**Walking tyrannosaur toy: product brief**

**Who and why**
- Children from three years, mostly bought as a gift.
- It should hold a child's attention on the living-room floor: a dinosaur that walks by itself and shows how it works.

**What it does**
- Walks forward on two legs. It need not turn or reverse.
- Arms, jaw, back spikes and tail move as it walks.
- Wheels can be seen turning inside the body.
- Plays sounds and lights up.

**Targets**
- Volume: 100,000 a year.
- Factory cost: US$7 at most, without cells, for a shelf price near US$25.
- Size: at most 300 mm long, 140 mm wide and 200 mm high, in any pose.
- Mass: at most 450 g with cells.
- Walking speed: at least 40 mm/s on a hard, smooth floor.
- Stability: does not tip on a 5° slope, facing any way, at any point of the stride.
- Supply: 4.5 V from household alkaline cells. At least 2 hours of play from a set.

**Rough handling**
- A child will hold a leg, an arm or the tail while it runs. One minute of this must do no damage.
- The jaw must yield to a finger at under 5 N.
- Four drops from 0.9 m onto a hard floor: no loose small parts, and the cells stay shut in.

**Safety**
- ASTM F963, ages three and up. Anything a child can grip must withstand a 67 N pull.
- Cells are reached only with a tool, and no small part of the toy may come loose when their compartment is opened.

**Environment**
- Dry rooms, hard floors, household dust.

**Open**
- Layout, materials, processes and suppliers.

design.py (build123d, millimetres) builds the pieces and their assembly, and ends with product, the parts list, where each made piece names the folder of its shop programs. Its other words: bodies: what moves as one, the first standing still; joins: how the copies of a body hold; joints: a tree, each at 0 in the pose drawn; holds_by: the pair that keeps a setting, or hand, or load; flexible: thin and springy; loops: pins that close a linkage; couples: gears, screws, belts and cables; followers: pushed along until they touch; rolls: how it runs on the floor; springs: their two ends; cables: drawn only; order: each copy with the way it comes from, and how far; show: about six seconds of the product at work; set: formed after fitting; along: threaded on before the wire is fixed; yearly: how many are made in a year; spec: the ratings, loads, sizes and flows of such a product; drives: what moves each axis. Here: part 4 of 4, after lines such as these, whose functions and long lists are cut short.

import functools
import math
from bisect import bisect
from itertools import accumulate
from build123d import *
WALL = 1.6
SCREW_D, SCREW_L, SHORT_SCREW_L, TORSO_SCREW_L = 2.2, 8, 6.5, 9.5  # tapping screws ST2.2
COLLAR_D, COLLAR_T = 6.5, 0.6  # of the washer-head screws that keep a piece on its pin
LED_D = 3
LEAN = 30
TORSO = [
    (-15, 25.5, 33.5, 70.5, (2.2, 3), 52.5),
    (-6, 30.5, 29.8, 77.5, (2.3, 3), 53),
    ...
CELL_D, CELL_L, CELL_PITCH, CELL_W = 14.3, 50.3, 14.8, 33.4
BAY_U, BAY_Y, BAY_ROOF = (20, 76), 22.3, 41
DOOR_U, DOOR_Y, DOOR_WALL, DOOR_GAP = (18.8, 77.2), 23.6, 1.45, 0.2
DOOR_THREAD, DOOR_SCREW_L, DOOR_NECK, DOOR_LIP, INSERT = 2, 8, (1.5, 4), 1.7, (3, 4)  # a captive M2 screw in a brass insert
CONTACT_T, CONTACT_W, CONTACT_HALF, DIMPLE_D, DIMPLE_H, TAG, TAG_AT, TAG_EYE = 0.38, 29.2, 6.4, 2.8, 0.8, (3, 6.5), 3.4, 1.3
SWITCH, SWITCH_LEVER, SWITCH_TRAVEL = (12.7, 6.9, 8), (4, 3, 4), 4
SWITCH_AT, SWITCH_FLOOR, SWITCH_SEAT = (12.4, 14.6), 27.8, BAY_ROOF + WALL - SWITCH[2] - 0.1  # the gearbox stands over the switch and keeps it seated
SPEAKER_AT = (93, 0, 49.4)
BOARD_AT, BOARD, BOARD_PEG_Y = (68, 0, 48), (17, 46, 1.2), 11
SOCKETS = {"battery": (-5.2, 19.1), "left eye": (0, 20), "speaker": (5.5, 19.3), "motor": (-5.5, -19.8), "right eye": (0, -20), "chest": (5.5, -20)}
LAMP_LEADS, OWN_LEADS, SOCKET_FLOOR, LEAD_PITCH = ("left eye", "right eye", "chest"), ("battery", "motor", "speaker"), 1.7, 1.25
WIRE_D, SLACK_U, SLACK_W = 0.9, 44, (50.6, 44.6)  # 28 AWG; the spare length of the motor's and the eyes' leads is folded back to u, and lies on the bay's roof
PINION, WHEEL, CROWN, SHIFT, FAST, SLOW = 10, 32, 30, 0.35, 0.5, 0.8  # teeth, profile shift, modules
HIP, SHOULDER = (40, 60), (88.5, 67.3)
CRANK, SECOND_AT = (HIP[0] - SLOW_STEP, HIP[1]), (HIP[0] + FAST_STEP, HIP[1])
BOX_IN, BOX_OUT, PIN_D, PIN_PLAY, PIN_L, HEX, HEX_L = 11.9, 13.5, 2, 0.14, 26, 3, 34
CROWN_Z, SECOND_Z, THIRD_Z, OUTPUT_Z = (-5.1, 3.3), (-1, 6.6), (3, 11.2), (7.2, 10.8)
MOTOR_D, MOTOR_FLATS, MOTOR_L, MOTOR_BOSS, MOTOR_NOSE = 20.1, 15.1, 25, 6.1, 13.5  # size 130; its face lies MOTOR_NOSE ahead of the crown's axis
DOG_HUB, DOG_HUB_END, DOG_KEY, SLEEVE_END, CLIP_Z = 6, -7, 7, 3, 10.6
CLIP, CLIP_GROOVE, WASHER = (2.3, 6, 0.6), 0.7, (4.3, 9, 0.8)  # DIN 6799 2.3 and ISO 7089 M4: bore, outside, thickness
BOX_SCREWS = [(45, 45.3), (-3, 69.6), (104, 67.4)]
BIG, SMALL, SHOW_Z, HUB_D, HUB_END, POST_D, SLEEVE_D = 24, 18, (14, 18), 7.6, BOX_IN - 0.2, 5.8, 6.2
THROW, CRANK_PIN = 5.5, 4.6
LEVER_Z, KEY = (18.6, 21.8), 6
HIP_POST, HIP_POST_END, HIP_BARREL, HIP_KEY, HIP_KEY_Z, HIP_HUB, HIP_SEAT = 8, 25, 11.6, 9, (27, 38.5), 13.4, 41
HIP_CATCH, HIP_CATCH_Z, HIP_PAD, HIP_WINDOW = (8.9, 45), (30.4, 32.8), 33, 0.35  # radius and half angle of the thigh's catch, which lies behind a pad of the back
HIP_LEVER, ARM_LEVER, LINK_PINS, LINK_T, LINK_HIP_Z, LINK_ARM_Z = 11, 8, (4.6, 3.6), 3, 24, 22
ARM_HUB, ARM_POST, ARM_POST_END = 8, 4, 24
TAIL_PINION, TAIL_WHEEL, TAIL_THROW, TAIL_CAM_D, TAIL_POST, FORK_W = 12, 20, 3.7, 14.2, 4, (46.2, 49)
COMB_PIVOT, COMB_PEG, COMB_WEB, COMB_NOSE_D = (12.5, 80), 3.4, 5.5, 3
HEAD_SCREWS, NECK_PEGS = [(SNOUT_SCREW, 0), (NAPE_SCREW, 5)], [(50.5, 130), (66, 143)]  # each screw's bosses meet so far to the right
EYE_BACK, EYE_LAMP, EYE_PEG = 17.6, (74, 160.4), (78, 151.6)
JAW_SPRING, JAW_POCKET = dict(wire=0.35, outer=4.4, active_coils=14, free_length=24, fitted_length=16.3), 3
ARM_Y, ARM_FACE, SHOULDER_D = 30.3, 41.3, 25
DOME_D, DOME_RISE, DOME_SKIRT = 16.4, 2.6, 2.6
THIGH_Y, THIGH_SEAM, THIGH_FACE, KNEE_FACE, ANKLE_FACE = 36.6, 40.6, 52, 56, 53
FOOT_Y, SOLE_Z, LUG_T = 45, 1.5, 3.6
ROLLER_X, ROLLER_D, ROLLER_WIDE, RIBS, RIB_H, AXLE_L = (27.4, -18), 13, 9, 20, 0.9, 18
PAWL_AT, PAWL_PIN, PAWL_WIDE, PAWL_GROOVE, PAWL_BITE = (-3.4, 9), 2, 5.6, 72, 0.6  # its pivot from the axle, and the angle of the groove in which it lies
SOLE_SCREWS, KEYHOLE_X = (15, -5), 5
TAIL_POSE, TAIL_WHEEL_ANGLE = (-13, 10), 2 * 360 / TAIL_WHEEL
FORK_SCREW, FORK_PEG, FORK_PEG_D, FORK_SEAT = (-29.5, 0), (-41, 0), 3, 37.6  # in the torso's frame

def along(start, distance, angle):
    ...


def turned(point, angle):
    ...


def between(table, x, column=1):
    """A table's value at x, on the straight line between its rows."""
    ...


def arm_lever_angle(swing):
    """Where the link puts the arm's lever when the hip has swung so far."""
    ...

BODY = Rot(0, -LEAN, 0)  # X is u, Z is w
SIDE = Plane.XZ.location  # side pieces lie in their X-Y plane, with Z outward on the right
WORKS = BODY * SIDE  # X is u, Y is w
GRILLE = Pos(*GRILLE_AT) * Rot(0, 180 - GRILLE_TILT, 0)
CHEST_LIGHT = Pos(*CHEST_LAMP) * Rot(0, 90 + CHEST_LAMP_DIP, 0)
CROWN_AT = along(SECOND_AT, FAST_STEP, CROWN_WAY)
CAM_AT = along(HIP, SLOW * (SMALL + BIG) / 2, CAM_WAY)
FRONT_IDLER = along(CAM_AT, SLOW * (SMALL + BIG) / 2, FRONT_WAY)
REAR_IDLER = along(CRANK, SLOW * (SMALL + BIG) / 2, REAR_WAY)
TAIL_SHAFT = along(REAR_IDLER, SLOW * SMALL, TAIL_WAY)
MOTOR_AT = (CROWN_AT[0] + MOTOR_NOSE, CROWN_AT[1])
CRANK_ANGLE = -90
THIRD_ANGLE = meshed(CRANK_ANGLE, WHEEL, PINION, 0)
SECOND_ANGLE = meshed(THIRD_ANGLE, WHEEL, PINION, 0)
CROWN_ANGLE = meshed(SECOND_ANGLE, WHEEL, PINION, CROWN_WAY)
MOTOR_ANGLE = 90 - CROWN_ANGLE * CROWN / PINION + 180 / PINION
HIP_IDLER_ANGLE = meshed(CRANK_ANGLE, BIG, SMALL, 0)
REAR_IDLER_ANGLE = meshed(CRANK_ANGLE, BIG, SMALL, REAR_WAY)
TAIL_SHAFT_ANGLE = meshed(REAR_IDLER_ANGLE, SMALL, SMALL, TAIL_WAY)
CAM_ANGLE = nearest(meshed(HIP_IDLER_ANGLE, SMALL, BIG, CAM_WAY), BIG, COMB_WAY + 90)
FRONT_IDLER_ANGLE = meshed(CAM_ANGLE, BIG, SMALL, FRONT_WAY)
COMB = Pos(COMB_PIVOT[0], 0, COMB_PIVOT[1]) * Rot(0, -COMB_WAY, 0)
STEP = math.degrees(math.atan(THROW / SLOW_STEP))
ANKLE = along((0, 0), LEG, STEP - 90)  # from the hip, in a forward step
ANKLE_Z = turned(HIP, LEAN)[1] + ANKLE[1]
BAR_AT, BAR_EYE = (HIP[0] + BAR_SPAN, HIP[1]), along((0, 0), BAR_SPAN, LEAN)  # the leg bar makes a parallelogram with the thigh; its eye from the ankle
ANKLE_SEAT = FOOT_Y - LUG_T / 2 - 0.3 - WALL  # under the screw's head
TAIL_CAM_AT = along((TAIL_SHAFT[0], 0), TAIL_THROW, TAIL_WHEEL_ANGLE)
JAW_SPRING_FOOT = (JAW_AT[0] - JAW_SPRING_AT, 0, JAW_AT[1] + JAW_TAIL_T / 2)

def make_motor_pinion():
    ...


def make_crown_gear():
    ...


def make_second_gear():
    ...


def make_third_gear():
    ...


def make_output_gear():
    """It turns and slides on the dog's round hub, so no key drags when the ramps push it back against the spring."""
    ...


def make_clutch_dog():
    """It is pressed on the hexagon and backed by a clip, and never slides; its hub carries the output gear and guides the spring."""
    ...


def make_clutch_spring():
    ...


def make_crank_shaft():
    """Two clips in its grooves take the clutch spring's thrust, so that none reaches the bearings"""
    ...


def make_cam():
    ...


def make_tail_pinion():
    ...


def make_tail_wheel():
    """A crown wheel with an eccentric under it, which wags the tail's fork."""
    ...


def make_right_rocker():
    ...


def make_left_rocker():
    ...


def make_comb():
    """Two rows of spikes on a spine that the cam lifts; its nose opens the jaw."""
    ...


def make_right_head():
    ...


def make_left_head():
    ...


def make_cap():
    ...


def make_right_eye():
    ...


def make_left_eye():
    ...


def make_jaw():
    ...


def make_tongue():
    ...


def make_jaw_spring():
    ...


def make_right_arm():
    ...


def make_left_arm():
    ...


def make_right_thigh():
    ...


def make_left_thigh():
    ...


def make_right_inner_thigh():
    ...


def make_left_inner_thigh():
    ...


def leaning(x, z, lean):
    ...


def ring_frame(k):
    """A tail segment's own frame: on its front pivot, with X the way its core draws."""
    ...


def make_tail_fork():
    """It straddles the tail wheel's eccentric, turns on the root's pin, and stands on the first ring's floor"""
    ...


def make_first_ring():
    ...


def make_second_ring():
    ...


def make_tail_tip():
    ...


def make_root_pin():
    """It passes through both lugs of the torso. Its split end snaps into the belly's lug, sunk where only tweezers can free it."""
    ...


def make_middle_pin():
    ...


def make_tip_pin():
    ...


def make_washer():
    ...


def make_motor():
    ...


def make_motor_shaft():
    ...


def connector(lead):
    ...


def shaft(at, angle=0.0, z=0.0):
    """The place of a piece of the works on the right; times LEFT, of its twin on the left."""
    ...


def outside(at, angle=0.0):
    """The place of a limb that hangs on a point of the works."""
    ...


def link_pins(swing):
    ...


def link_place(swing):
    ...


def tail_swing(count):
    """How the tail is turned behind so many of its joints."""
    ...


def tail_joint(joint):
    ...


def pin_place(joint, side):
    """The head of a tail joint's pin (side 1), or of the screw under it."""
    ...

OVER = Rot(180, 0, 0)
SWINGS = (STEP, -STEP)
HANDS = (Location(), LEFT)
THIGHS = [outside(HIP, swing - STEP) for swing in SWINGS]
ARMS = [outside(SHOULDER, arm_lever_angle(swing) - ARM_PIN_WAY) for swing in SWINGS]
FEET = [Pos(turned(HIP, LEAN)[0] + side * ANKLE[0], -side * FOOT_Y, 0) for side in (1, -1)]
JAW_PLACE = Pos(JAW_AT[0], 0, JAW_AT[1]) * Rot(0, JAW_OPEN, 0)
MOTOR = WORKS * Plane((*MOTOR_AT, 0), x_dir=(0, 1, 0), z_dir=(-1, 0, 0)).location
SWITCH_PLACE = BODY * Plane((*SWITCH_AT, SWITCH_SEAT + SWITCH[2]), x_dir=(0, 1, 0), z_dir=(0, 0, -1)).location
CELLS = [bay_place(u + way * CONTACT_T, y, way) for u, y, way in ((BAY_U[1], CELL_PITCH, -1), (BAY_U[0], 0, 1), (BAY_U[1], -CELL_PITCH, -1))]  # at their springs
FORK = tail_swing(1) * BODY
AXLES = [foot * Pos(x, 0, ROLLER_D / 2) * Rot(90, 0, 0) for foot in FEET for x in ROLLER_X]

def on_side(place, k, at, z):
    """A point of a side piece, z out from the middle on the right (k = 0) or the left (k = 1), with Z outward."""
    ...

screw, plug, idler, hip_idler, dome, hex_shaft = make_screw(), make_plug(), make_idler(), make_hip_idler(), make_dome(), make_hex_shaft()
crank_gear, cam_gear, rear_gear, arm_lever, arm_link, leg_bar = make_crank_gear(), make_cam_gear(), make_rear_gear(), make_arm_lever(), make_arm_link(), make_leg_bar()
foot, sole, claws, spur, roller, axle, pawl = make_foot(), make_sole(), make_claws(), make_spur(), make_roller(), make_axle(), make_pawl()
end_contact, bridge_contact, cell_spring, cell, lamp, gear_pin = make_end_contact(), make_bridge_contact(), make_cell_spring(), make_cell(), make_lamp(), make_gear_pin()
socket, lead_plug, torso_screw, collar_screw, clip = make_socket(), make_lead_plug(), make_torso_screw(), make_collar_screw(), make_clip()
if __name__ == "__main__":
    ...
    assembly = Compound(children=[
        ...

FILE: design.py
        *[shaft(at, 0, BOX_OUT) * screw for at in BOX_SCREWS],  # Gearbox screw
        MOTOR * make_motor(),  # Motor-1
        MOTOR * make_motor_shaft(),  # Motor shaft-1
        MOTOR * Pos(0, 0, 4) * Rot(0, 0, MOTOR_ANGLE) * make_motor_pinion(),  # Motor pinion-1
        *[shaft(at, 0, -PIN_L / 2) * gear_pin for at in (CROWN_AT, SECOND_AT, HIP)],  # Gear pin
        shaft(CROWN_AT, CROWN_ANGLE) * make_crown_gear(),  # Crown gear-1
        shaft(SECOND_AT, SECOND_ANGLE) * make_second_gear(),  # Second gear-1
        shaft(HIP, THIRD_ANGLE) * make_third_gear(),  # Third gear-1
        shaft(CRANK, CRANK_ANGLE) * make_output_gear(),  # Output gear-1
        shaft(CRANK, CRANK_ANGLE) * make_clutch_dog(),  # Clutch dog-1
        shaft(CRANK, 0, WASHER[2] - CLIP_Z) * make_clutch_spring(),  # Clutch spring-1
        shaft(CRANK, 0, -CLIP_Z) * make_washer(),  # Clutch washer-1
        *[on_side(WORKS, k, CRANK, CLIP_Z) * clip for k in (0, 1)],  # Clip
        shaft(CRANK, CRANK_ANGLE) * make_crank_shaft(),  # Crank shaft-1
        *[shaft(at, angle) * hex_shaft for at, angle in ((CAM_AT, CAM_ANGLE), (TAIL_SHAFT, TAIL_SHAFT_ANGLE))],  # Hex shaft
        *[shaft(CRANK, CRANK_ANGLE + 180 * k) * hand * crank_gear for k, hand in enumerate(HANDS)],  # Crank gear
        *[shaft(CAM_AT, CAM_ANGLE) * hand * cam_gear for hand in HANDS],  # Cam gear
        *[shaft(TAIL_SHAFT, TAIL_SHAFT_ANGLE) * hand * rear_gear for hand in HANDS],  # Rear gear
        *[shaft(HIP, HIP_IDLER_ANGLE) * hand * hip_idler for hand in HANDS],  # Hip idler
        *[shaft(FRONT_IDLER, FRONT_IDLER_ANGLE) * hand * idler for hand in HANDS],  # Front idler
        *[shaft(REAR_IDLER, REAR_IDLER_ANGLE) * hand * idler for hand in HANDS],  # Rear idler
        *[on_side(WORKS, k, at, SHOW_Z[1] + 0.25) * plug for at in (FRONT_IDLER, REAR_IDLER) for k in (0, 1)],  # Idler cap
        shaft(CAM_AT, CAM_ANGLE) * make_cam(),  # Cam-1
        BODY * COMB * make_comb(),  # Comb-1
        shaft(TAIL_SHAFT, TAIL_SHAFT_ANGLE) * make_tail_pinion(),  # Tail pinion-1
        BODY * Pos(TAIL_SHAFT[0], 0, 0) * Rot(0, 0, TAIL_WHEEL_ANGLE) * make_tail_wheel(),  # Tail wheel-1
        shaft(HIP, STEP) * make_right_rocker(),  # Right rocker-1
        shaft(HIP, -STEP) * make_left_rocker(),  # Left rocker-1
        *[link_place(swing) * hand * arm_link for swing, hand in zip(SWINGS, HANDS)],  # Arm link
        *[on_side(WORKS, k, along(CRANK, THROW, CRANK_ANGLE + 180 * k), LEVER_Z[1] + 0.3) * collar_screw for k in (0, 1)],  # Crank screw
        *[on_side(WORKS, k, link_pins(SWINGS[k])[0], LINK_HIP_Z + LINK_T + 0.3) * collar_screw for k in (0, 1)],  # Link screw
        *[shaft(SHOULDER, arm_lever_angle(swing)) * hand * arm_lever for swing, hand in zip(SWINGS, HANDS)],  # Arm lever
        ARMS[0] * make_right_arm(),  # Right arm-1
        ARMS[1] * make_left_arm(),  # Left arm-1
        *[on_side(ARMS[k], k, (0, 0), ARM_FACE - DOME_SKIRT) * screw for k in (0, 1)],  # Arm screw
        *[on_side(ARMS[k], k, (0, 0), ARM_FACE) * dome for k in (0, 1)],  # Shoulder dome
        make_right_head(),  # Right head-1
        make_left_head(),  # Left head-1
        *[SIDE * Pos(*at, y + WALL) * screw for at, y in HEAD_SCREWS],  # Head screw
        make_cap(),  # Cap-1
        SIDE * make_right_eye(),  # Right eye-1
        SIDE * make_left_eye(),  # Left eye-1
        JAW_PLACE * make_jaw(),  # Jaw-1
        JAW_PLACE * make_tongue(),  # Tongue-1
        Pos(*JAW_SPRING_FOOT) * make_jaw_spring(),  # Jaw spring-1
        THIGHS[0] * make_right_thigh(),  # Right thigh-1
        THIGHS[1] * make_left_thigh(),  # Left thigh-1
        THIGHS[0] * make_right_inner_thigh(),  # Right inner thigh-1
        THIGHS[1] * make_left_inner_thigh(),  # Left inner thigh-1
        *[on_side(THIGHS[k], k, (0, 0), HIP_SEAT) * OVER * screw for k in (0, 1)],  # Hip screw
        *[on_side(THIGHS[k], k, ANKLE, ANKLE_SEAT) * OVER * screw for k in (0, 1)],  # Ankle screw
        *[on_side(THIGHS[k], k, ANKLE, ANKLE_FACE) * dome for k in (0, 1)],  # Ankle dome
        *[outside(BAR_AT, swing - 90) * hand * leg_bar for swing, hand in zip(SWINGS, HANDS)],  # Leg bar
        *[place * foot for place in FEET],  # Foot
        *[place * sole for place in FEET],  # Sole
        *[place * claws for place in FEET],  # Claws
        *[place * spur for place in FEET],  # Spur
        *[place * Pos(x, 0, SOLE_Z + WALL + 1.6) * OVER * screw for place in FEET for x in SOLE_SCREWS],  # Sole screw
        *[place * Pos(0, 0, -AXLE_L / 2) * axle for place in AXLES],  # Axle
        *[place * roller for place in AXLES],  # Roller
        *[place * pawl for place in AXLES],  # Pawl
        tail_swing(1) * ring_frame(0) * make_first_ring(),  # First ring-1
        FORK * make_tail_fork(),  # Tail fork-1
        FORK * Pos(*FORK_SCREW, FORK_SEAT) * OVER * screw,  # Fork screw-1
        tail_swing(2) * ring_frame(1) * make_second_ring(),  # Second ring-1
        tail_swing(3) * ring_frame(2) * make_tail_tip(),  # Tail tip-1
        pin_place(0, 1) * make_root_pin(),  # Root pin-1
        pin_place(1, 1) * make_middle_pin(),  # Middle pin-1
        pin_place(2, 1) * make_tip_pin(),  # Tip pin-1
        *[pin_place(joint, -1) * collar_screw for joint in (1, 2)],  # Tail screw
    ])


def spot(place, *point):
    return [round(v, 3) for v in (place * Pos(*point)).position]


def heading(place, *way):
    return [round(v, 5) for v in (place * Pos(*way)).position - place.position]


def copies(name, *numbers):
    return [f"{name}-{n}" for n in numbers]


def hinge(name, at, on="torso", axis=None, moves=None, **more):
    return {"name": name, "type": "hinge", "on": on, "moves": moves or name, "at": at, "axis": axis or RIGHT, **more}


def mesh(follows, drive, ratio, driven, driver):
    return {"follows": follows, "drive": drive, "ratio": ratio, "between": [driven, driver]}


def put(names, way=None, travel=40, **more):
    return {"put": [names] if isinstance(names, str) else names, **({"from": way, "travel": travel} if way else {}), **more}


def group(name, *steps):
    return {"group": name, "steps": list(steps)}


def in_torso(x, y, z):
    u, w = turned((x, z), -LEAN)
    return u, y, w


def wire(colour, *points):
    """A wire along a bent line in the torso's frame, each corner rounded as far as its sides allow."""
    points = [Vector(p) for p in points]
    sides = [b - a for a, b in zip(points, points[1:])]
    room = [side.length * (0.95 if k in (0, len(sides) - 1) else 0.48) for k, side in enumerate(sides)]
    stations = [(points[0], sides[0])]
    for k in range(1, len(sides)):
        stations += [(points[k] + sides[k + end].normalized() * min(room[k - 1 : k + 1]) * (2 * end + 1), sides[k + end]) for end in (-1, 0)]
    return {"d": WIRE_D, "finish": f"{colour} plastic", "through": [["torso", spot(BODY, *point), heading(BODY, *way.normalized())] for point, way in (*stations, (points[-1], sides[-1]))]}


def lead(name, colours, route, ends, rise=4.2):
    """Two wires from a plug on the board, side by side along a route, then each to its own end."""
    _, span, mated = connector(name)
    u, y, w = Vector(BOARD_AT) + Vector(*SOCKETS[name], BOARD[2] + mated)
    return [wire(colour, *((u, y + side * span / 2, w + up) for up in (0, rise)), *((a, b + side * LEAD_PITCH / 2, c) for a, b, c in route), *end) for colour, side, end in zip(colours, (-1, 1), ends)]


def slack(u, y, w):
    """A lead goes down behind the board, folds back, and comes forward under the board: 50 mm to spare, so that it can be plugged in with the works held over the belly."""
    upper, lower = SLACK_W
    return [(u, y, w), (u, y, upper), (SLACK_U, y, upper), (SLACK_U, y, lower), (BAY_U[1] + 3, y, lower)]


def eye_lead(name, side):
    (x, z), y = EYE_LAMP, side * 16.5
    route = [*slack(53, y, 61.6), (97, y, 48.6), (102, y, 62), in_torso(59.6, y, 116), in_torso(60.4, y, 153), in_torso(64, side * 4, z - 2)]
    return lead(name, ("yellow", "white"), route, [[in_torso(x + k * 1.25, side * 5 - k * side, z), in_torso(x + k * 1.25, side * (EYE_BACK - 4.8), z)] for k in (side, -side)], 6.7)


RIGHT, LEFT_WAY, UP, DOWN = [0, -1, 0], [0, 1, 0], [0, 0, 1], [0, 0, -1]
AHEAD, ASTERN, BACK_WAY, BELLY_WAY = (heading(BODY, *way) for way in ((1, 0, 0), (-1, 0, 0), (0, 0, 1), (0, 0, -1)))
SIDES = [("right", "Right", 1, RIGHT, LEFT_WAY), ("left", "Left", 2, LEFT_WAY, RIGHT)]  # names, copy number, outward, inward
ROLLERS = [f"{side} {end}" for side, *_ in SIDES for end in ("toe", "heel")]
IDLERS = [("hip idler", HIP), ("front idler", FRONT_IDLER), ("rear idler", REAR_IDLER)]
GREEN, BLACK, TEAL, WHITE, ORANGE, RED, YELLOW, BLUE = (f"{colour} plastic" for colour in ("#6fcf2a", "#141416", "#149c94", "#f0eee6", "#f58a14", "#d8281e", "#f5cc22", "#2f86d6"))
ACETAL = "acetal (POM)"
MADE = [  # material, finish, pieces
    ("ABS", GREEN, "Belly, Door, Right head, Left head, Jaw, Tongue, Right arm, Left arm, Right thigh, Left thigh, Right inner thigh, Left inner thigh, Foot, Sole, Pawl, First ring, Second ring, Tail tip, Root pin, Middle pin, Tip pin"),
    ("ABS", BLACK, "Cap, Comb, Claws, Spur"),
    ("TPU", BLACK, "Roller"),
    ("ABS", TEAL, "Grille"),
    ("ABS", "#2bbcb8 metallic paint", "Shoulder dome, Ankle dome"),
    ("ABS", RED, "Slider"),
    ("ABS", WHITE, "Right gearbox, Left gearbox"),
    ("ABS", ORANGE, "Idler cap"),
    ("PC", "clear", "Back"),
    ("PC", "#1e9c84 clear plastic", "Right eye, Left eye"),
    (ACETAL, WHITE, "Motor pinion, Crown gear, Second gear, Third gear, Output gear, Cam, Tail pinion, Tail wheel, Tail fork"),
    ("PA6", WHITE, "Clutch dog"),
    (ACETAL, GREEN, "Leg bar"),
    (ACETAL, ORANGE, "Crank gear, Right rocker, Left rocker, Arm lever, Arm link"),
    (ACETAL, RED, "Cam gear, Rear gear"),
    (ACETAL, YELLOW, "Hip idler, Front idler"),
    (ACETAL, BLUE, "Rear idler"),
    ("free-cutting steel 11SMnPb30", "steel", "Crank shaft, Hex shaft"),
    ("spring steel", "steel", "Clutch spring, Jaw spring"),
    ("spring steel", "nickel", "Cell spring"),
    ("steel DC01", "nickel", "End contact, Bridge contact"),
    ("FR4", "green", "Board"),
]
SHARED = {"Idler cap": "plug", "Shoulder dome": "dome", "Ankle dome": "dome", "Front idler": "idler", "Rear idler": "idler"}  # one mould, several names
SPRUNG = ("Bridge contact-2", "Bridge contact-1", "End contact-2")  # the plate that carries each cell's spring
BOARD_SOCKETS, BOARD_PLUGS = ([*copies(lamps, 1, 2, 3), *(f"{lead.capitalize()} {part}-1" for lead in OWN_LEADS)] for lamps, part in (("Socket", "socket"), ("Lead plug", "plug")))
MOTOR_NAME, SWITCH_NAME, SPEAKER_NAME = "small brushed DC motor 130, 6 V, 12500 rpm", "slide switch SPDT, 12.7 x 6.9, 4 mm travel, lever 4", "small loudspeaker 28 x 5, 8 ohm, 0.5 W"
TAG_W, PIN_W, TERMINAL_U = BAY_ROOF + WALL + CONTACT_T + 0.2, SWITCH_SEAT + SWITCH[2] + 2.4, MOTOR_AT[0] + MOTOR_L + 2.6
WORKS_LIFT = 40  # the works go straight down into the belly from so far
STRIDE = 4 * ANKLE[0]  # for one turn of the crank
WAG = 180 * SMALL / BIG * TAIL_WHEEL / TAIL_PINION  # the crank's angle for one sweep of the tail

product = {
    "name": "K-1 Gear walking tyrannosaur",
    "yearly": 100000,
    "pieces": {
        **{name: {"folder": SHARED.get(name, name.lower().replace(" ", "_")), "material": material, "finish": finish, **({"set": True} if name.endswith("contact") else {})} for material, finish, names in MADE for name in names.split(", ")},
        **{f"{where} screw": {"bought": f"TAPPING {SCREW_D}x{SCREW_L}"} for where in ("Gearbox", "Arm", "Head", "Hip", "Ankle", "Sole", "Fork")},
        **{f"{where} screw": {"bought": f"TAPPING {SCREW_D}x{length}"} for where, length in (("Board", SHORT_SCREW_L), ("Torso", TORSO_SCREW_L))},
        **{f"{where} screw": {"bought": f"washer-head tapping screw ST{SCREW_D} x {SHORT_SCREW_L}, collar {COLLAR_D}", "material": "steel", "finish": "zinc steel", "grams": 0.4, "threads": [{"male": True, "d": SCREW_D, "pitch": -0.8, "from": [0, 0, 0], "to": [0, 0, -SHORT_SCREW_L]}]} for where in ("Crank", "Link", "Tail")},
        "Door screw": {"bought": f"captive pan-head screw M{DOOR_THREAD} x {DOOR_SCREW_L}, neck {DOOR_NECK[0]} x {DOOR_NECK[1]}", "material": "steel", "finish": "zinc steel", "grams": 0.3, "threads": [{"male": True, "d": DOOR_THREAD, "pitch": 0.4, "from": [0, 0, -DOOR_NECK[1]], "to": [0, 0, -DOOR_SCREW_L]}]},
        "Door insert": {"bought": f"INSERT M{DOOR_THREAD}x{INSERT[1]}"},
        "Clip": {"bought": f"DIN6799 {CLIP[0]}"},
        "Clutch washer": {"bought": "ISO7089 M4"},
        "Gear pin": {"bought": f"ISO2338 {PIN_D}x{PIN_L}"},
        "Axle": {"bought": f"ISO2338 {PIN_D}x{AXLE_L}"},
        "Cell": {"bought": "CELL AA"},
        "Lamp": {"bought": f"LED {LED_D}"},
        "Motor": {"bought": MOTOR_NAME, "material": "steel", "finish": "zinc steel", "grams": 16.6},
        "Motor shaft": {"bought": MOTOR_NAME, "material": "steel", "finish": "steel", "grams": 0.3},
        "Speaker basket": {"bought": SPEAKER_NAME, "material": "zinc steel", "finish": "zinc steel", "grams": 5.2},
        "Speaker cone": {"bought": SPEAKER_NAME, "material": "paper or polyester film", "finish": "black", "grams": 0.16, "flexible": True},
        "Speaker gasket": {"bought": SPEAKER_NAME, "material": "grey board", "finish": "grey", "grams": 0.08},
        "Speaker terminals": {"bought": SPEAKER_NAME, "material": "epoxy board with solder pads", "finish": "green", "grams": 0.03},
        "Switch": {"bought": SWITCH_NAME, "material": "steel", "finish": "nickel", "grams": 1.5},
        "Switch lever": {"bought": SWITCH_NAME, "material": "PA6", "finish": "black plastic", "grams": 0.3},
        "Socket": {"bought": "keyed socket Molex PicoBlade 53047-0210, 2 poles, 1 A", "material": "PA6", "finish": WHITE, "grams": 0.06},

        "Lead plug": {"bought": "keyed plug Molex PicoBlade 51021-0200, 2 poles, 1 A", "material": "PA6", "finish": WHITE, "grams": 0.04},
        "Battery socket": {"bought": "keyed socket JST PH B2B-PH-K-S, 2 poles, 2 A", "material": "PA6", "finish": WHITE, "grams": 0.14},
        "Battery plug": {"bought": "keyed plug JST PH PHR-2, 2 poles, 2 A", "material": "PA6", "finish": WHITE, "grams": 0.12},
        "Motor socket": {"bought": "keyed socket JST ZH B2B-ZR, 2 poles, 1 A", "material": "PA6", "finish": WHITE, "grams": 0.07},
        "Motor plug": {"bought": "keyed plug JST ZH ZHR-2, 2 poles, 1 A", "material": "PA6", "finish": WHITE, "grams": 0.05},
        "Speaker socket": {"bought": "keyed socket Molex PicoBlade 53047-0310, 3 poles, 1 A", "material": "PA6", "finish": WHITE, "grams": 0.08},
        "Speaker plug": {"bought": "keyed plug Molex PicoBlade 51021-0300, 3 poles, 1 A", "material": "PA6", "finish": WHITE, "grams": 0.05},
    },
    "bodies": {
        "torso": ["Belly-1"],
        "switch": ["Switch lever-1", "Slider-1"],
        "rotor": ["Motor shaft-1", "Motor pinion-1"],
        "crown gear": ["Crown gear-1"],
        "second gear": ["Second gear-1"],
        "third gear": ["Third gear-1"],
        "crank": ["Crank shaft-1", "Output gear-1", "Clutch dog-1", "Clutch spring-1", "Clutch washer-1", *copies("Clip", 1, 2), *copies("Crank gear", 1, 2), *copies("Crank screw", 1, 2)],
        "cam": ["Hex shaft-1", "Cam-1", *copies("Cam gear", 1, 2)],
        "tail shaft": ["Hex shaft-2", "Tail pinion-1", *copies("Rear gear", 1, 2)],
        "tail wheel": ["Tail wheel-1"],
        **{f"{side} {idler}": [f"{idler.capitalize()}-{n}"] for side, _, n, *_ in SIDES for idler, _ in IDLERS},
        "spikes": ["Comb-1"],
        "jaw": ["Jaw-1", "Tongue-1"],
        **{f"{side} thigh": [f"{Side} rocker-1", f"{Side} thigh-1", f"{Side} inner thigh-1", f"Ankle dome-{n}", f"Hip screw-{n}", f"Ankle screw-{n}", f"Link screw-{n}"] for side, Side, n, *_ in SIDES},
        **{f"{side} foot": [f"Foot-{n}", f"Sole-{n}", f"Claws-{n}", f"Spur-{n}", *copies("Sole screw", 2 * n - 1, 2 * n)] for side, _, n, *_ in SIDES},
        **{f"{side} leg bar": [f"Leg bar-{n}"] for side, _, n, *_ in SIDES},
        **{f"{side} arm": [f"{Side} arm-1", f"Arm lever-{n}", f"Arm screw-{n}", f"Shoulder dome-{n}"] for side, Side, n, *_ in SIDES},
        **{f"{side} link": [f"Arm link-{n}"] for side, _, n, *_ in SIDES},
        **{f"{name} roller": [f"Roller-{k + 1}", f"Axle-{k + 1}"] for k, name in enumerate(ROLLERS)},
        **{f"{name} pawl": [f"Pawl-{k + 1}"] for k, name in enumerate(ROLLERS)},
        "tail root": ["First ring-1", "Tail fork-1", "Fork screw-1"],
        "tail middle": ["Second ring-1", "Middle pin-1", "Tail screw-1"],
        "tail tip": ["Tail tip-1", "Tip pin-1", "Tail screw-2"],
    },
    "joins": [
        ["Grille-1", "Belly-1", "snap"],
        ["Root pin-1", "Belly-1", "snap"],
        *([clip, "Crank shaft-1", "snap"] for clip in copies("Clip", 1, 2)),
        *([plate, "Belly-1", "stake"] for plate in (*copies("End contact", 1, 2), *copies("Bridge contact", 1, 2))),
        *([f"Cell spring-{k + 1}", plate, "solder"] for k, plate in enumerate(SPRUNG)),
        *([name, "Board-1", "solder"] for name in BOARD_SOCKETS),
        *([*both, "press"] for both in zip(BOARD_PLUGS, BOARD_SOCKETS)),  # held by their friction latches
        *([*both, "glue"] for both in [
            ("Speaker gasket-1", "Belly-1"), ("Lamp-1", "Belly-1"), ("Tongue-1", "Jaw-1"),
            *(both for _, Side, n, *_ in SIDES for both in (
                (f"Lamp-{n + 1}", f"{Side} eye-1"), (f"{Side} eye-1", f"{Side} head-1"), (f"Ankle dome-{n}", f"{Side} thigh-1"), (f"Shoulder dome-{n}", f"{Side} arm-1"),
                (f"Idler cap-{n}", f"{Side} gearbox-1"), (f"Idler cap-{n + 2}", f"{Side} gearbox-1"),
            )),
        ]),
        *([*both, "press"] for both in [
            ("Switch-1", "Belly-1"), ("Slider-1", "Switch lever-1"), ("Motor pinion-1", "Motor shaft-1"), ("Clutch dog-1", "Crank shaft-1"), ("Door insert-1", "Belly-1"),
            *zip(copies("Roller", 1, 2, 3, 4), copies("Axle", 1, 2, 3, 4)),
            *(both for _, _, n, *_ in SIDES for both in (
                (f"Crank gear-{n}", "Crank shaft-1"), (f"Cam gear-{n}", "Hex shaft-1"), (f"Rear gear-{n}", "Hex shaft-2"), (f"Claws-{n}", f"Sole-{n}"), (f"Spur-{n}", f"Sole-{n}"),
            )),
        ]),
    ],
    "joints": [
        hinge("crank", spot(WORKS, *CRANK, 0)),
        hinge("third gear", spot(WORKS, *HIP, sum(THIRD_Z) / 2)),
        hinge("second gear", spot(WORKS, *SECOND_AT, sum(SECOND_Z) / 2)),
        hinge("crown gear", spot(WORKS, *CROWN_AT, 0)),
        hinge("rotor", spot(MOTOR, 0, 0, 0), axis=AHEAD),
        hinge("cam", spot(WORKS, *CAM_AT, 0)),
        hinge("tail shaft", spot(WORKS, *TAIL_SHAFT, 0)),
        hinge("tail wheel", spot(BODY, TAIL_SHAFT[0], 0, FORK_W[1]), axis=BACK_WAY),
        *(hinge(f"{side} {idler}", spot(on_side(WORKS, n - 1, at, sum(SHOW_Z) / 2), 0, 0, 0)) for side, _, n, *_ in SIDES for idler, at in IDLERS),
        *(joint for k, (side, *_) in enumerate(SIDES) for joint in (
            hinge(f"{side} hip", spot(on_side(WORKS, k, HIP, HIP_POST_END), 0, 0, 0), moves=f"{side} thigh"),
            hinge(f"{side} ankle", spot(FEET[k], 0, 0, ANKLE_Z), f"{side} thigh", moves=f"{side} foot"),
            hinge(f"{side} leg bar", spot(on_side(WORKS, k, BAR_AT, HIP_PAD + WALL), 0, 0, 0)),
            hinge(f"{side} shoulder", spot(on_side(WORKS, k, SHOULDER, ARM_POST_END), 0, 0, 0), moves=f"{side} arm"),
            hinge(f"{side} link", spot(on_side(WORKS, k, link_pins(SWINGS[k])[0], LINK_HIP_Z + LINK_T / 2), 0, 0, 0), f"{side} thigh"),
        )),
        *(joint for name, place in zip(ROLLERS, AXLES) for joint in (
            hinge(f"{name} roller", spot(place, 0, 0, 0), f"{name.split()[0]} foot", LEFT_WAY),
            hinge(f"{name} pawl", spot(place, *PAWL_AT, 0), f"{name.split()[0]} foot", range=[-1, 9]),
        )),
        hinge("spikes", spot(WORKS, *COMB_PIVOT, 0), range=[-2.7, 0]),
        hinge("jaw", spot(JAW_PLACE, 0, 0, 0), range=[0, 16.5]),
        hinge("tail root", spot(tail_joint(0), 0, 0, 0), axis=BACK_WAY),
        *(hinge(name, spot(tail_joint(k), 0, 0, 0), on, heading(tail_joint(k), 0, 0, 1), slack=True) for k, name, on in ((1, "tail middle", "tail root"), (2, "tail tip", "tail middle"))),
        {"name": "switch", "type": "slide", "on": "torso", "moves": "switch", "at": spot(SWITCH_PLACE, 0, 0, SWITCH[2]), "axis": LEFT_WAY, "range": [0, SWITCH_TRAVEL], "holds_by": ["Switch-1", "Switch lever-1"]},
    ],
    "loops": [
        *(loop for k, (side, *_) in enumerate(SIDES) for loop in (
            {"between": [f"{side} thigh", "crank"], "type": "slot", "at": spot(on_side(WORKS, k, along(CRANK, THROW, CRANK_ANGLE + 180 * k), sum(LEVER_Z) / 2), 0, 0, 0), "axis": RIGHT, "along": heading(shaft(HIP, SWINGS[k]), 1, 0, 0)},
            {"between": [f"{side} leg bar", f"{side} foot"], "at": spot(FEET[k], BAR_EYE[0], 0, ANKLE_Z + BAR_EYE[1]), "axis": RIGHT},
            {"between": [f"{side} link", f"{side} arm"], "at": spot(on_side(WORKS, k, link_pins(SWINGS[k])[1], LINK_ARM_Z + LINK_T / 2), 0, 0, 0), "axis": RIGHT},
        )),
        {"between": ["tail root", "tail wheel"], "type": "slot", "at": spot(BODY, *TAIL_CAM_AT, sum(FORK_W) / 2), "axis": BACK_WAY, "along": heading(FORK, 1, 0, 0)},
    ],
    "couples": [
        mesh("third gear", "crank", -WHEEL / PINION, "Third gear-1", "Output gear-1"),
        mesh("second gear", "third gear", -WHEEL / PINION, "Second gear-1", "Third gear-1"),
        mesh("crown gear", "second gear", -WHEEL / PINION, "Crown gear-1", "Second gear-1"),
        mesh("rotor", "crown gear", CROWN / PINION, "Motor pinion-1", "Crown gear-1"),
        *(mesh(f"{side} {idler}", "crank", -BIG / SMALL, f"{idler.capitalize()}-{n}", f"Crank gear-{n}") for side, _, n, *_ in SIDES for idler in ("hip idler", "rear idler")),
        mesh("cam", "right hip idler", -SMALL / BIG, "Cam gear-1", "Hip idler-1"),
        *(mesh(f"{side} front idler", "cam", -BIG / SMALL, f"Front idler-{n}", f"Cam gear-{n}") for side, _, n, *_ in SIDES),
        mesh("tail shaft", "right rear idler", -1, "Rear gear-1", "Rear idler-1"),
        mesh("tail wheel", "tail shaft", TAIL_PINION / TAIL_WHEEL, "Tail wheel-1", "Tail pinion-1"),
    ],
    "followers": [
        {"joint": "spikes", "between": ["Comb-1", "Cam-1"], "toward": -1},
        {"joint": "jaw", "between": ["Jaw-1", "Comb-1"], "toward": 1},
        *({"joint": f"{name} pawl", "between": [f"Pawl-{k + 1}", f"Roller-{k + 1}"], "toward": -1} for k, name in enumerate(ROLLERS)),
    ],
    "springs": [{"copy": "Jaw spring-1", "from": ["jaw", list(JAW_SPRING_FOOT)], "to": ["torso", spot(Pos(*JAW_SPRING_FOOT), 0, 0, JAW_SPRING["fitted_length"])]}],
    "rolls": {"along": [1, 0, 0], "wheels": [[f"{name} roller", f"Roller-{k + 1}"] for k, name in enumerate(ROLLERS)]},
    # At 4.5 V the motor runs free at 9400 rpm; with the fuse in series it stalls at 2.3 mN m. The four stages pass 65 % of it, 0.15 N m; the clutch slips at 0.1 N m at most
    "drives": [{"joint": "crank", "by": ["Motor-1", "Motor shaft-1"], "rated": 0.04, "peak": 0.1, "speed": 450, "brake": False}],
    # One rail: 4.5 V from three AA cells in series, through the slide switch, which is the only stop, and the 1 A fuse F1 on the board. It comes in at socket 1 (JST PH, 2 A), and gives 0.45 A in play and 0.96 A with the motor stalled.
    # Motor: transistor Q1, socket 4 (JST ZH, 1 A); 0.3 A running and 0.77 A stalled. Its own resettable fuse F2 holds 0.3 A and trips at 0.6 A.
    # Speaker: the push-pull pair of sound chip U1, socket 3 (three poles), 0.15 A at most. Eye lamps: U1, sockets 2 and 5. Chest lamp: U1, socket 6. Back lamps: on the board. All lamps: 0.04 A.
    "cables": [
        wire("red", (BAY_U[0] + 3.4, CELL_PITCH + TAG_AT, TAG_W), (19, 17.6, 44.6), (16, 16.6, 45), (SWITCH_AT[0] + 0.1, SWITCH_AT[1], PIN_W)),
        *lead("battery", ("red", "black"), [], [
            [(54, 19.4, 59.1), (49, 22, 44.4), (20, 22.6, 44.4), (SWITCH_AT[0] + 0.1, SWITCH_AT[1] + 4.7, PIN_W)],
            [(62.5, 28, 59.1), (66, 27, 43.8), (71.4, 19, 43.5), (71.4, -12, 43.5), (BAY_U[1] - 3.4, -CELL_PITCH - TAG_AT, TAG_W)],
        ], 3.7),
        *lead("motor", ("red", "black"), [*slack(56.4, -22.4, 59.1), (85, -18, 52), (96, -12.5, 54.4)], [
            [(102, -8, 54.4), (99.9, -6.5, MOTOR_AT[1] + 6.6), (TERMINAL_U, -0.9, MOTOR_AT[1] + 6.6)],
            [(101.6, -5, 53.6), (TERMINAL_U, -0.9, MOTOR_AT[1] - 6.6)],
        ]),
        *lead("speaker", ("blue", "blue"), [(81, 15.6, 59.1)], [[(SPEAKER_AT[0] + u - 1, 16.4 + u / 2, 53.8), (SPEAKER_AT[0] + u, 9.6, SPEAKER_AT[2] + 4.3)] for u in (-1.35, 1.35)]),
        *lead("chest", ("yellow", "white"), [(79.4, -19.4, 59.1), (79.4, -17, 50)], [[(78.4 - x / 2, -9, 46.2 - x), spot(CHEST_LIGHT, x, -0.6, -3.4)] for x in (1.25, -1.25)]),
        *eye_lead("right eye", -1),
        *eye_lead("left eye", 1),
    ],
    "order": [
        *(step for side, Side, n, out, inward in SIDES for step in (
            *(group(f"roller {k}", put(f"Roller-{k}"), put(f"Axle-{k}", RIGHT, 20)) for k in (2 * n - 1, 2 * n)),
            group(
                f"{side} foot",
                put(f"Sole-{n}"),
                *(put(name, UP, 30) for name in (f"@roller {2 * n - 1}", f"@roller {2 * n}", copies("Pawl", 2 * n - 1, 2 * n), f"Claws-{n}", f"Spur-{n}", f"Foot-{n}")),
                put(copies("Sole screw", 2 * n - 1, 2 * n), DOWN, 15),
            ),
            group(
                f"{side} leg",
                put(f"{Side} inner thigh-1"),
                *(put(name, out) for name in (f"Leg bar-{n}", f"@{side} foot", f"{Side} thigh-1", f"Ankle dome-{n}")),
                put([f"Ankle screw-{n}", f"Hip screw-{n}"], inward),
            ),
            group(f"{side} eye", put(f"{Side} eye-1"), put(f"Lamp-{n + 1}", inward, 10)),
            group(f"{side} head", put(f"{Side} head-1"), put(f"@{side} eye", inward, 35)),
        )),
        group("motor", put(["Motor-1", "Motor shaft-1"]), put("Motor pinion-1", ASTERN, 10)),
        group("clutch", put("Crank shaft-1"), put("Clip-2", ASTERN, 10), *(put(name, RIGHT) for name in ("Clutch washer-1", "Clutch spring-1", "Output gear-1", "Clutch dog-1")), put("Clip-1", path=[heading(BODY, -5, 0, 0), [0, -10, 0]])),
        group("jaw", put("Jaw-1"), put("Tongue-1", heading(JAW_PLACE, 0, 0, 1), 20)),
        group(
            "works",
            put("Left gearbox-1"),
            put(copies("Gear pin", 1, 2, 3), RIGHT),
            put(["Crank gear-2", "Cam gear-2", "Rear gear-2"], LEFT_WAY, 20),
            put(copies("Hex shaft", 1, 2), RIGHT),
            *(put(name, RIGHT, 60) for name in ("Crown gear-1", "Second gear-1", "@motor", "Third gear-1", "@clutch", "Cam-1", "Tail pinion-1", "Comb-1", "Right gearbox-1")),
            put(copies("Gearbox screw", 1, 2, 3), RIGHT, 20),
            put(["Crank gear-1", "Cam gear-1", "Rear gear-1"], RIGHT, 20),
            *(put(names, out) for _, Side, n, out, _ in SIDES for names in (
                [f"{idler.capitalize()}-{n}" for idler, _ in IDLERS], copies("Idler cap", n, n + 2), f"{Side} rocker-1", f"Crank screw-{n}", f"Arm lever-{n}", f"Arm link-{n}", f"Link screw-{n}",
            )),
            put("@jaw", [1, 0, 0]),  # into the neck's slots
            put("Jaw spring-1", [-1, 0, 0], 15),  # pinched short, into the neck's pocket and over the jaw's stud
            put("@left head", LEFT_WAY),
            *(put(names, RIGHT, 60) for names in ("Cap-1", "@right head", copies("Head screw", 1, 2))),
        ),
        *(group(f"contact {k + 1}", put(plate), put(f"Cell spring-{k + 1}", heading(CELLS[k], 0, 0, 1), 10)) for k, plate in enumerate(SPRUNG)),
        group("switch", put(["Switch-1", "Switch lever-1"]), put("Slider-1", BELLY_WAY, 10)),
        group("board", put("Board-1"), put(BOARD_SOCKETS, BACK_WAY, 10)),
        group("first ring", put("First ring-1"), put("Tail fork-1", path=[heading(FORK, 0, 0, 4), heading(FORK, 30, 0, 0)]), put("Fork screw-1", BELLY_WAY, 15)),
        put("Belly-1"),
        put("Door insert-1", BACK_WAY, 50),
        *(put(name, BELLY_WAY) for name in ("End contact-1", "@contact 1", "@contact 2", "@contact 3")),  # the two wires are soldered to their tags while these stand upright, clear of the roof
        put("Grille-1", heading(BODY * GRILLE, 0, 0, 1), 20),
        *(put(names, BACK_WAY, 70) for names in ("Lamp-1", "@switch", [f"Speaker {part}-1" for part in ("basket", "cone", "gasket", "terminals")], "@board", "Board screw-1", "Tail wheel-1")),
        put(BOARD_PLUGS, BACK_WAY, 10),  # those of motor and eyes with the works held over the belly: their leads are so much longer
        put("@works", BACK_WAY, WORKS_LIFT),
        *(put(f"@{side} leg", out) for side, _, _, out, _ in SIDES),
        put("Back-1", BACK_WAY, 70),
        put(copies("Torso screw", 1, 2, 3, 4), BELLY_WAY, 50),
        *(put(name, out, 25) for _, Side, n, out, _ in SIDES for name in (f"{Side} arm-1", f"Arm screw-{n}", f"Shoulder dome-{n}")),
        *(step for k, (ring, pin, lean) in enumerate((("@first ring", "Root", LEAN), ("Second ring-1", "Middle", 20), ("Tail tip-1", "Tip", 12))) for step in (
            put(ring, heading(tail_swing(max(k, 1)) * leaning(0, 0, lean), -1, 0, 0)),
            put(f"{pin} pin-1", heading(pin_place(k, 1), 0, 0, 1), 50),
            *[put(f"Tail screw-{k}", heading(pin_place(k, -1), 0, 0, 1), 10)] * (k > 0),
        )),
        *(put(name, BELLY_WAY, 25) for name in copies("Cell", 1, 2, 3)),
        put("Door-1", path=[heading(BODY * Rot(0, -20, 0), -2.5, 0, 0), heading(BODY, 0, 0, -20)], turn={"at": spot(BODY, DOOR_U[1], 0, between(TORSO, DOOR_U[1], 2)), "axis": RIGHT, "angle": 20}),
        put("Door screw-1", BELLY_WAY, 15),  # it forms its own thread through the door's lip, and runs on into the insert
    ],
    "show": [
        {"move": {"switch": SWITCH_TRAVEL}, "seconds": 0.5},
        {"light": True, "seconds": 0.5},
        *({"move": {"crank": -k * WAG, "roll": round(k * STRIDE * WAG / 360, 1), "tail middle": -2 * TAIL_POSE[0] * (k % 2), "tail tip": -2 * TAIL_POSE[1] * (k % 2)}, "seconds": 0.6, "steady": True} for k in range(1, 9)),
    ],
    "spec": {"size": [255, 125, 180], "grams": 360, "volts": 4.5},
}
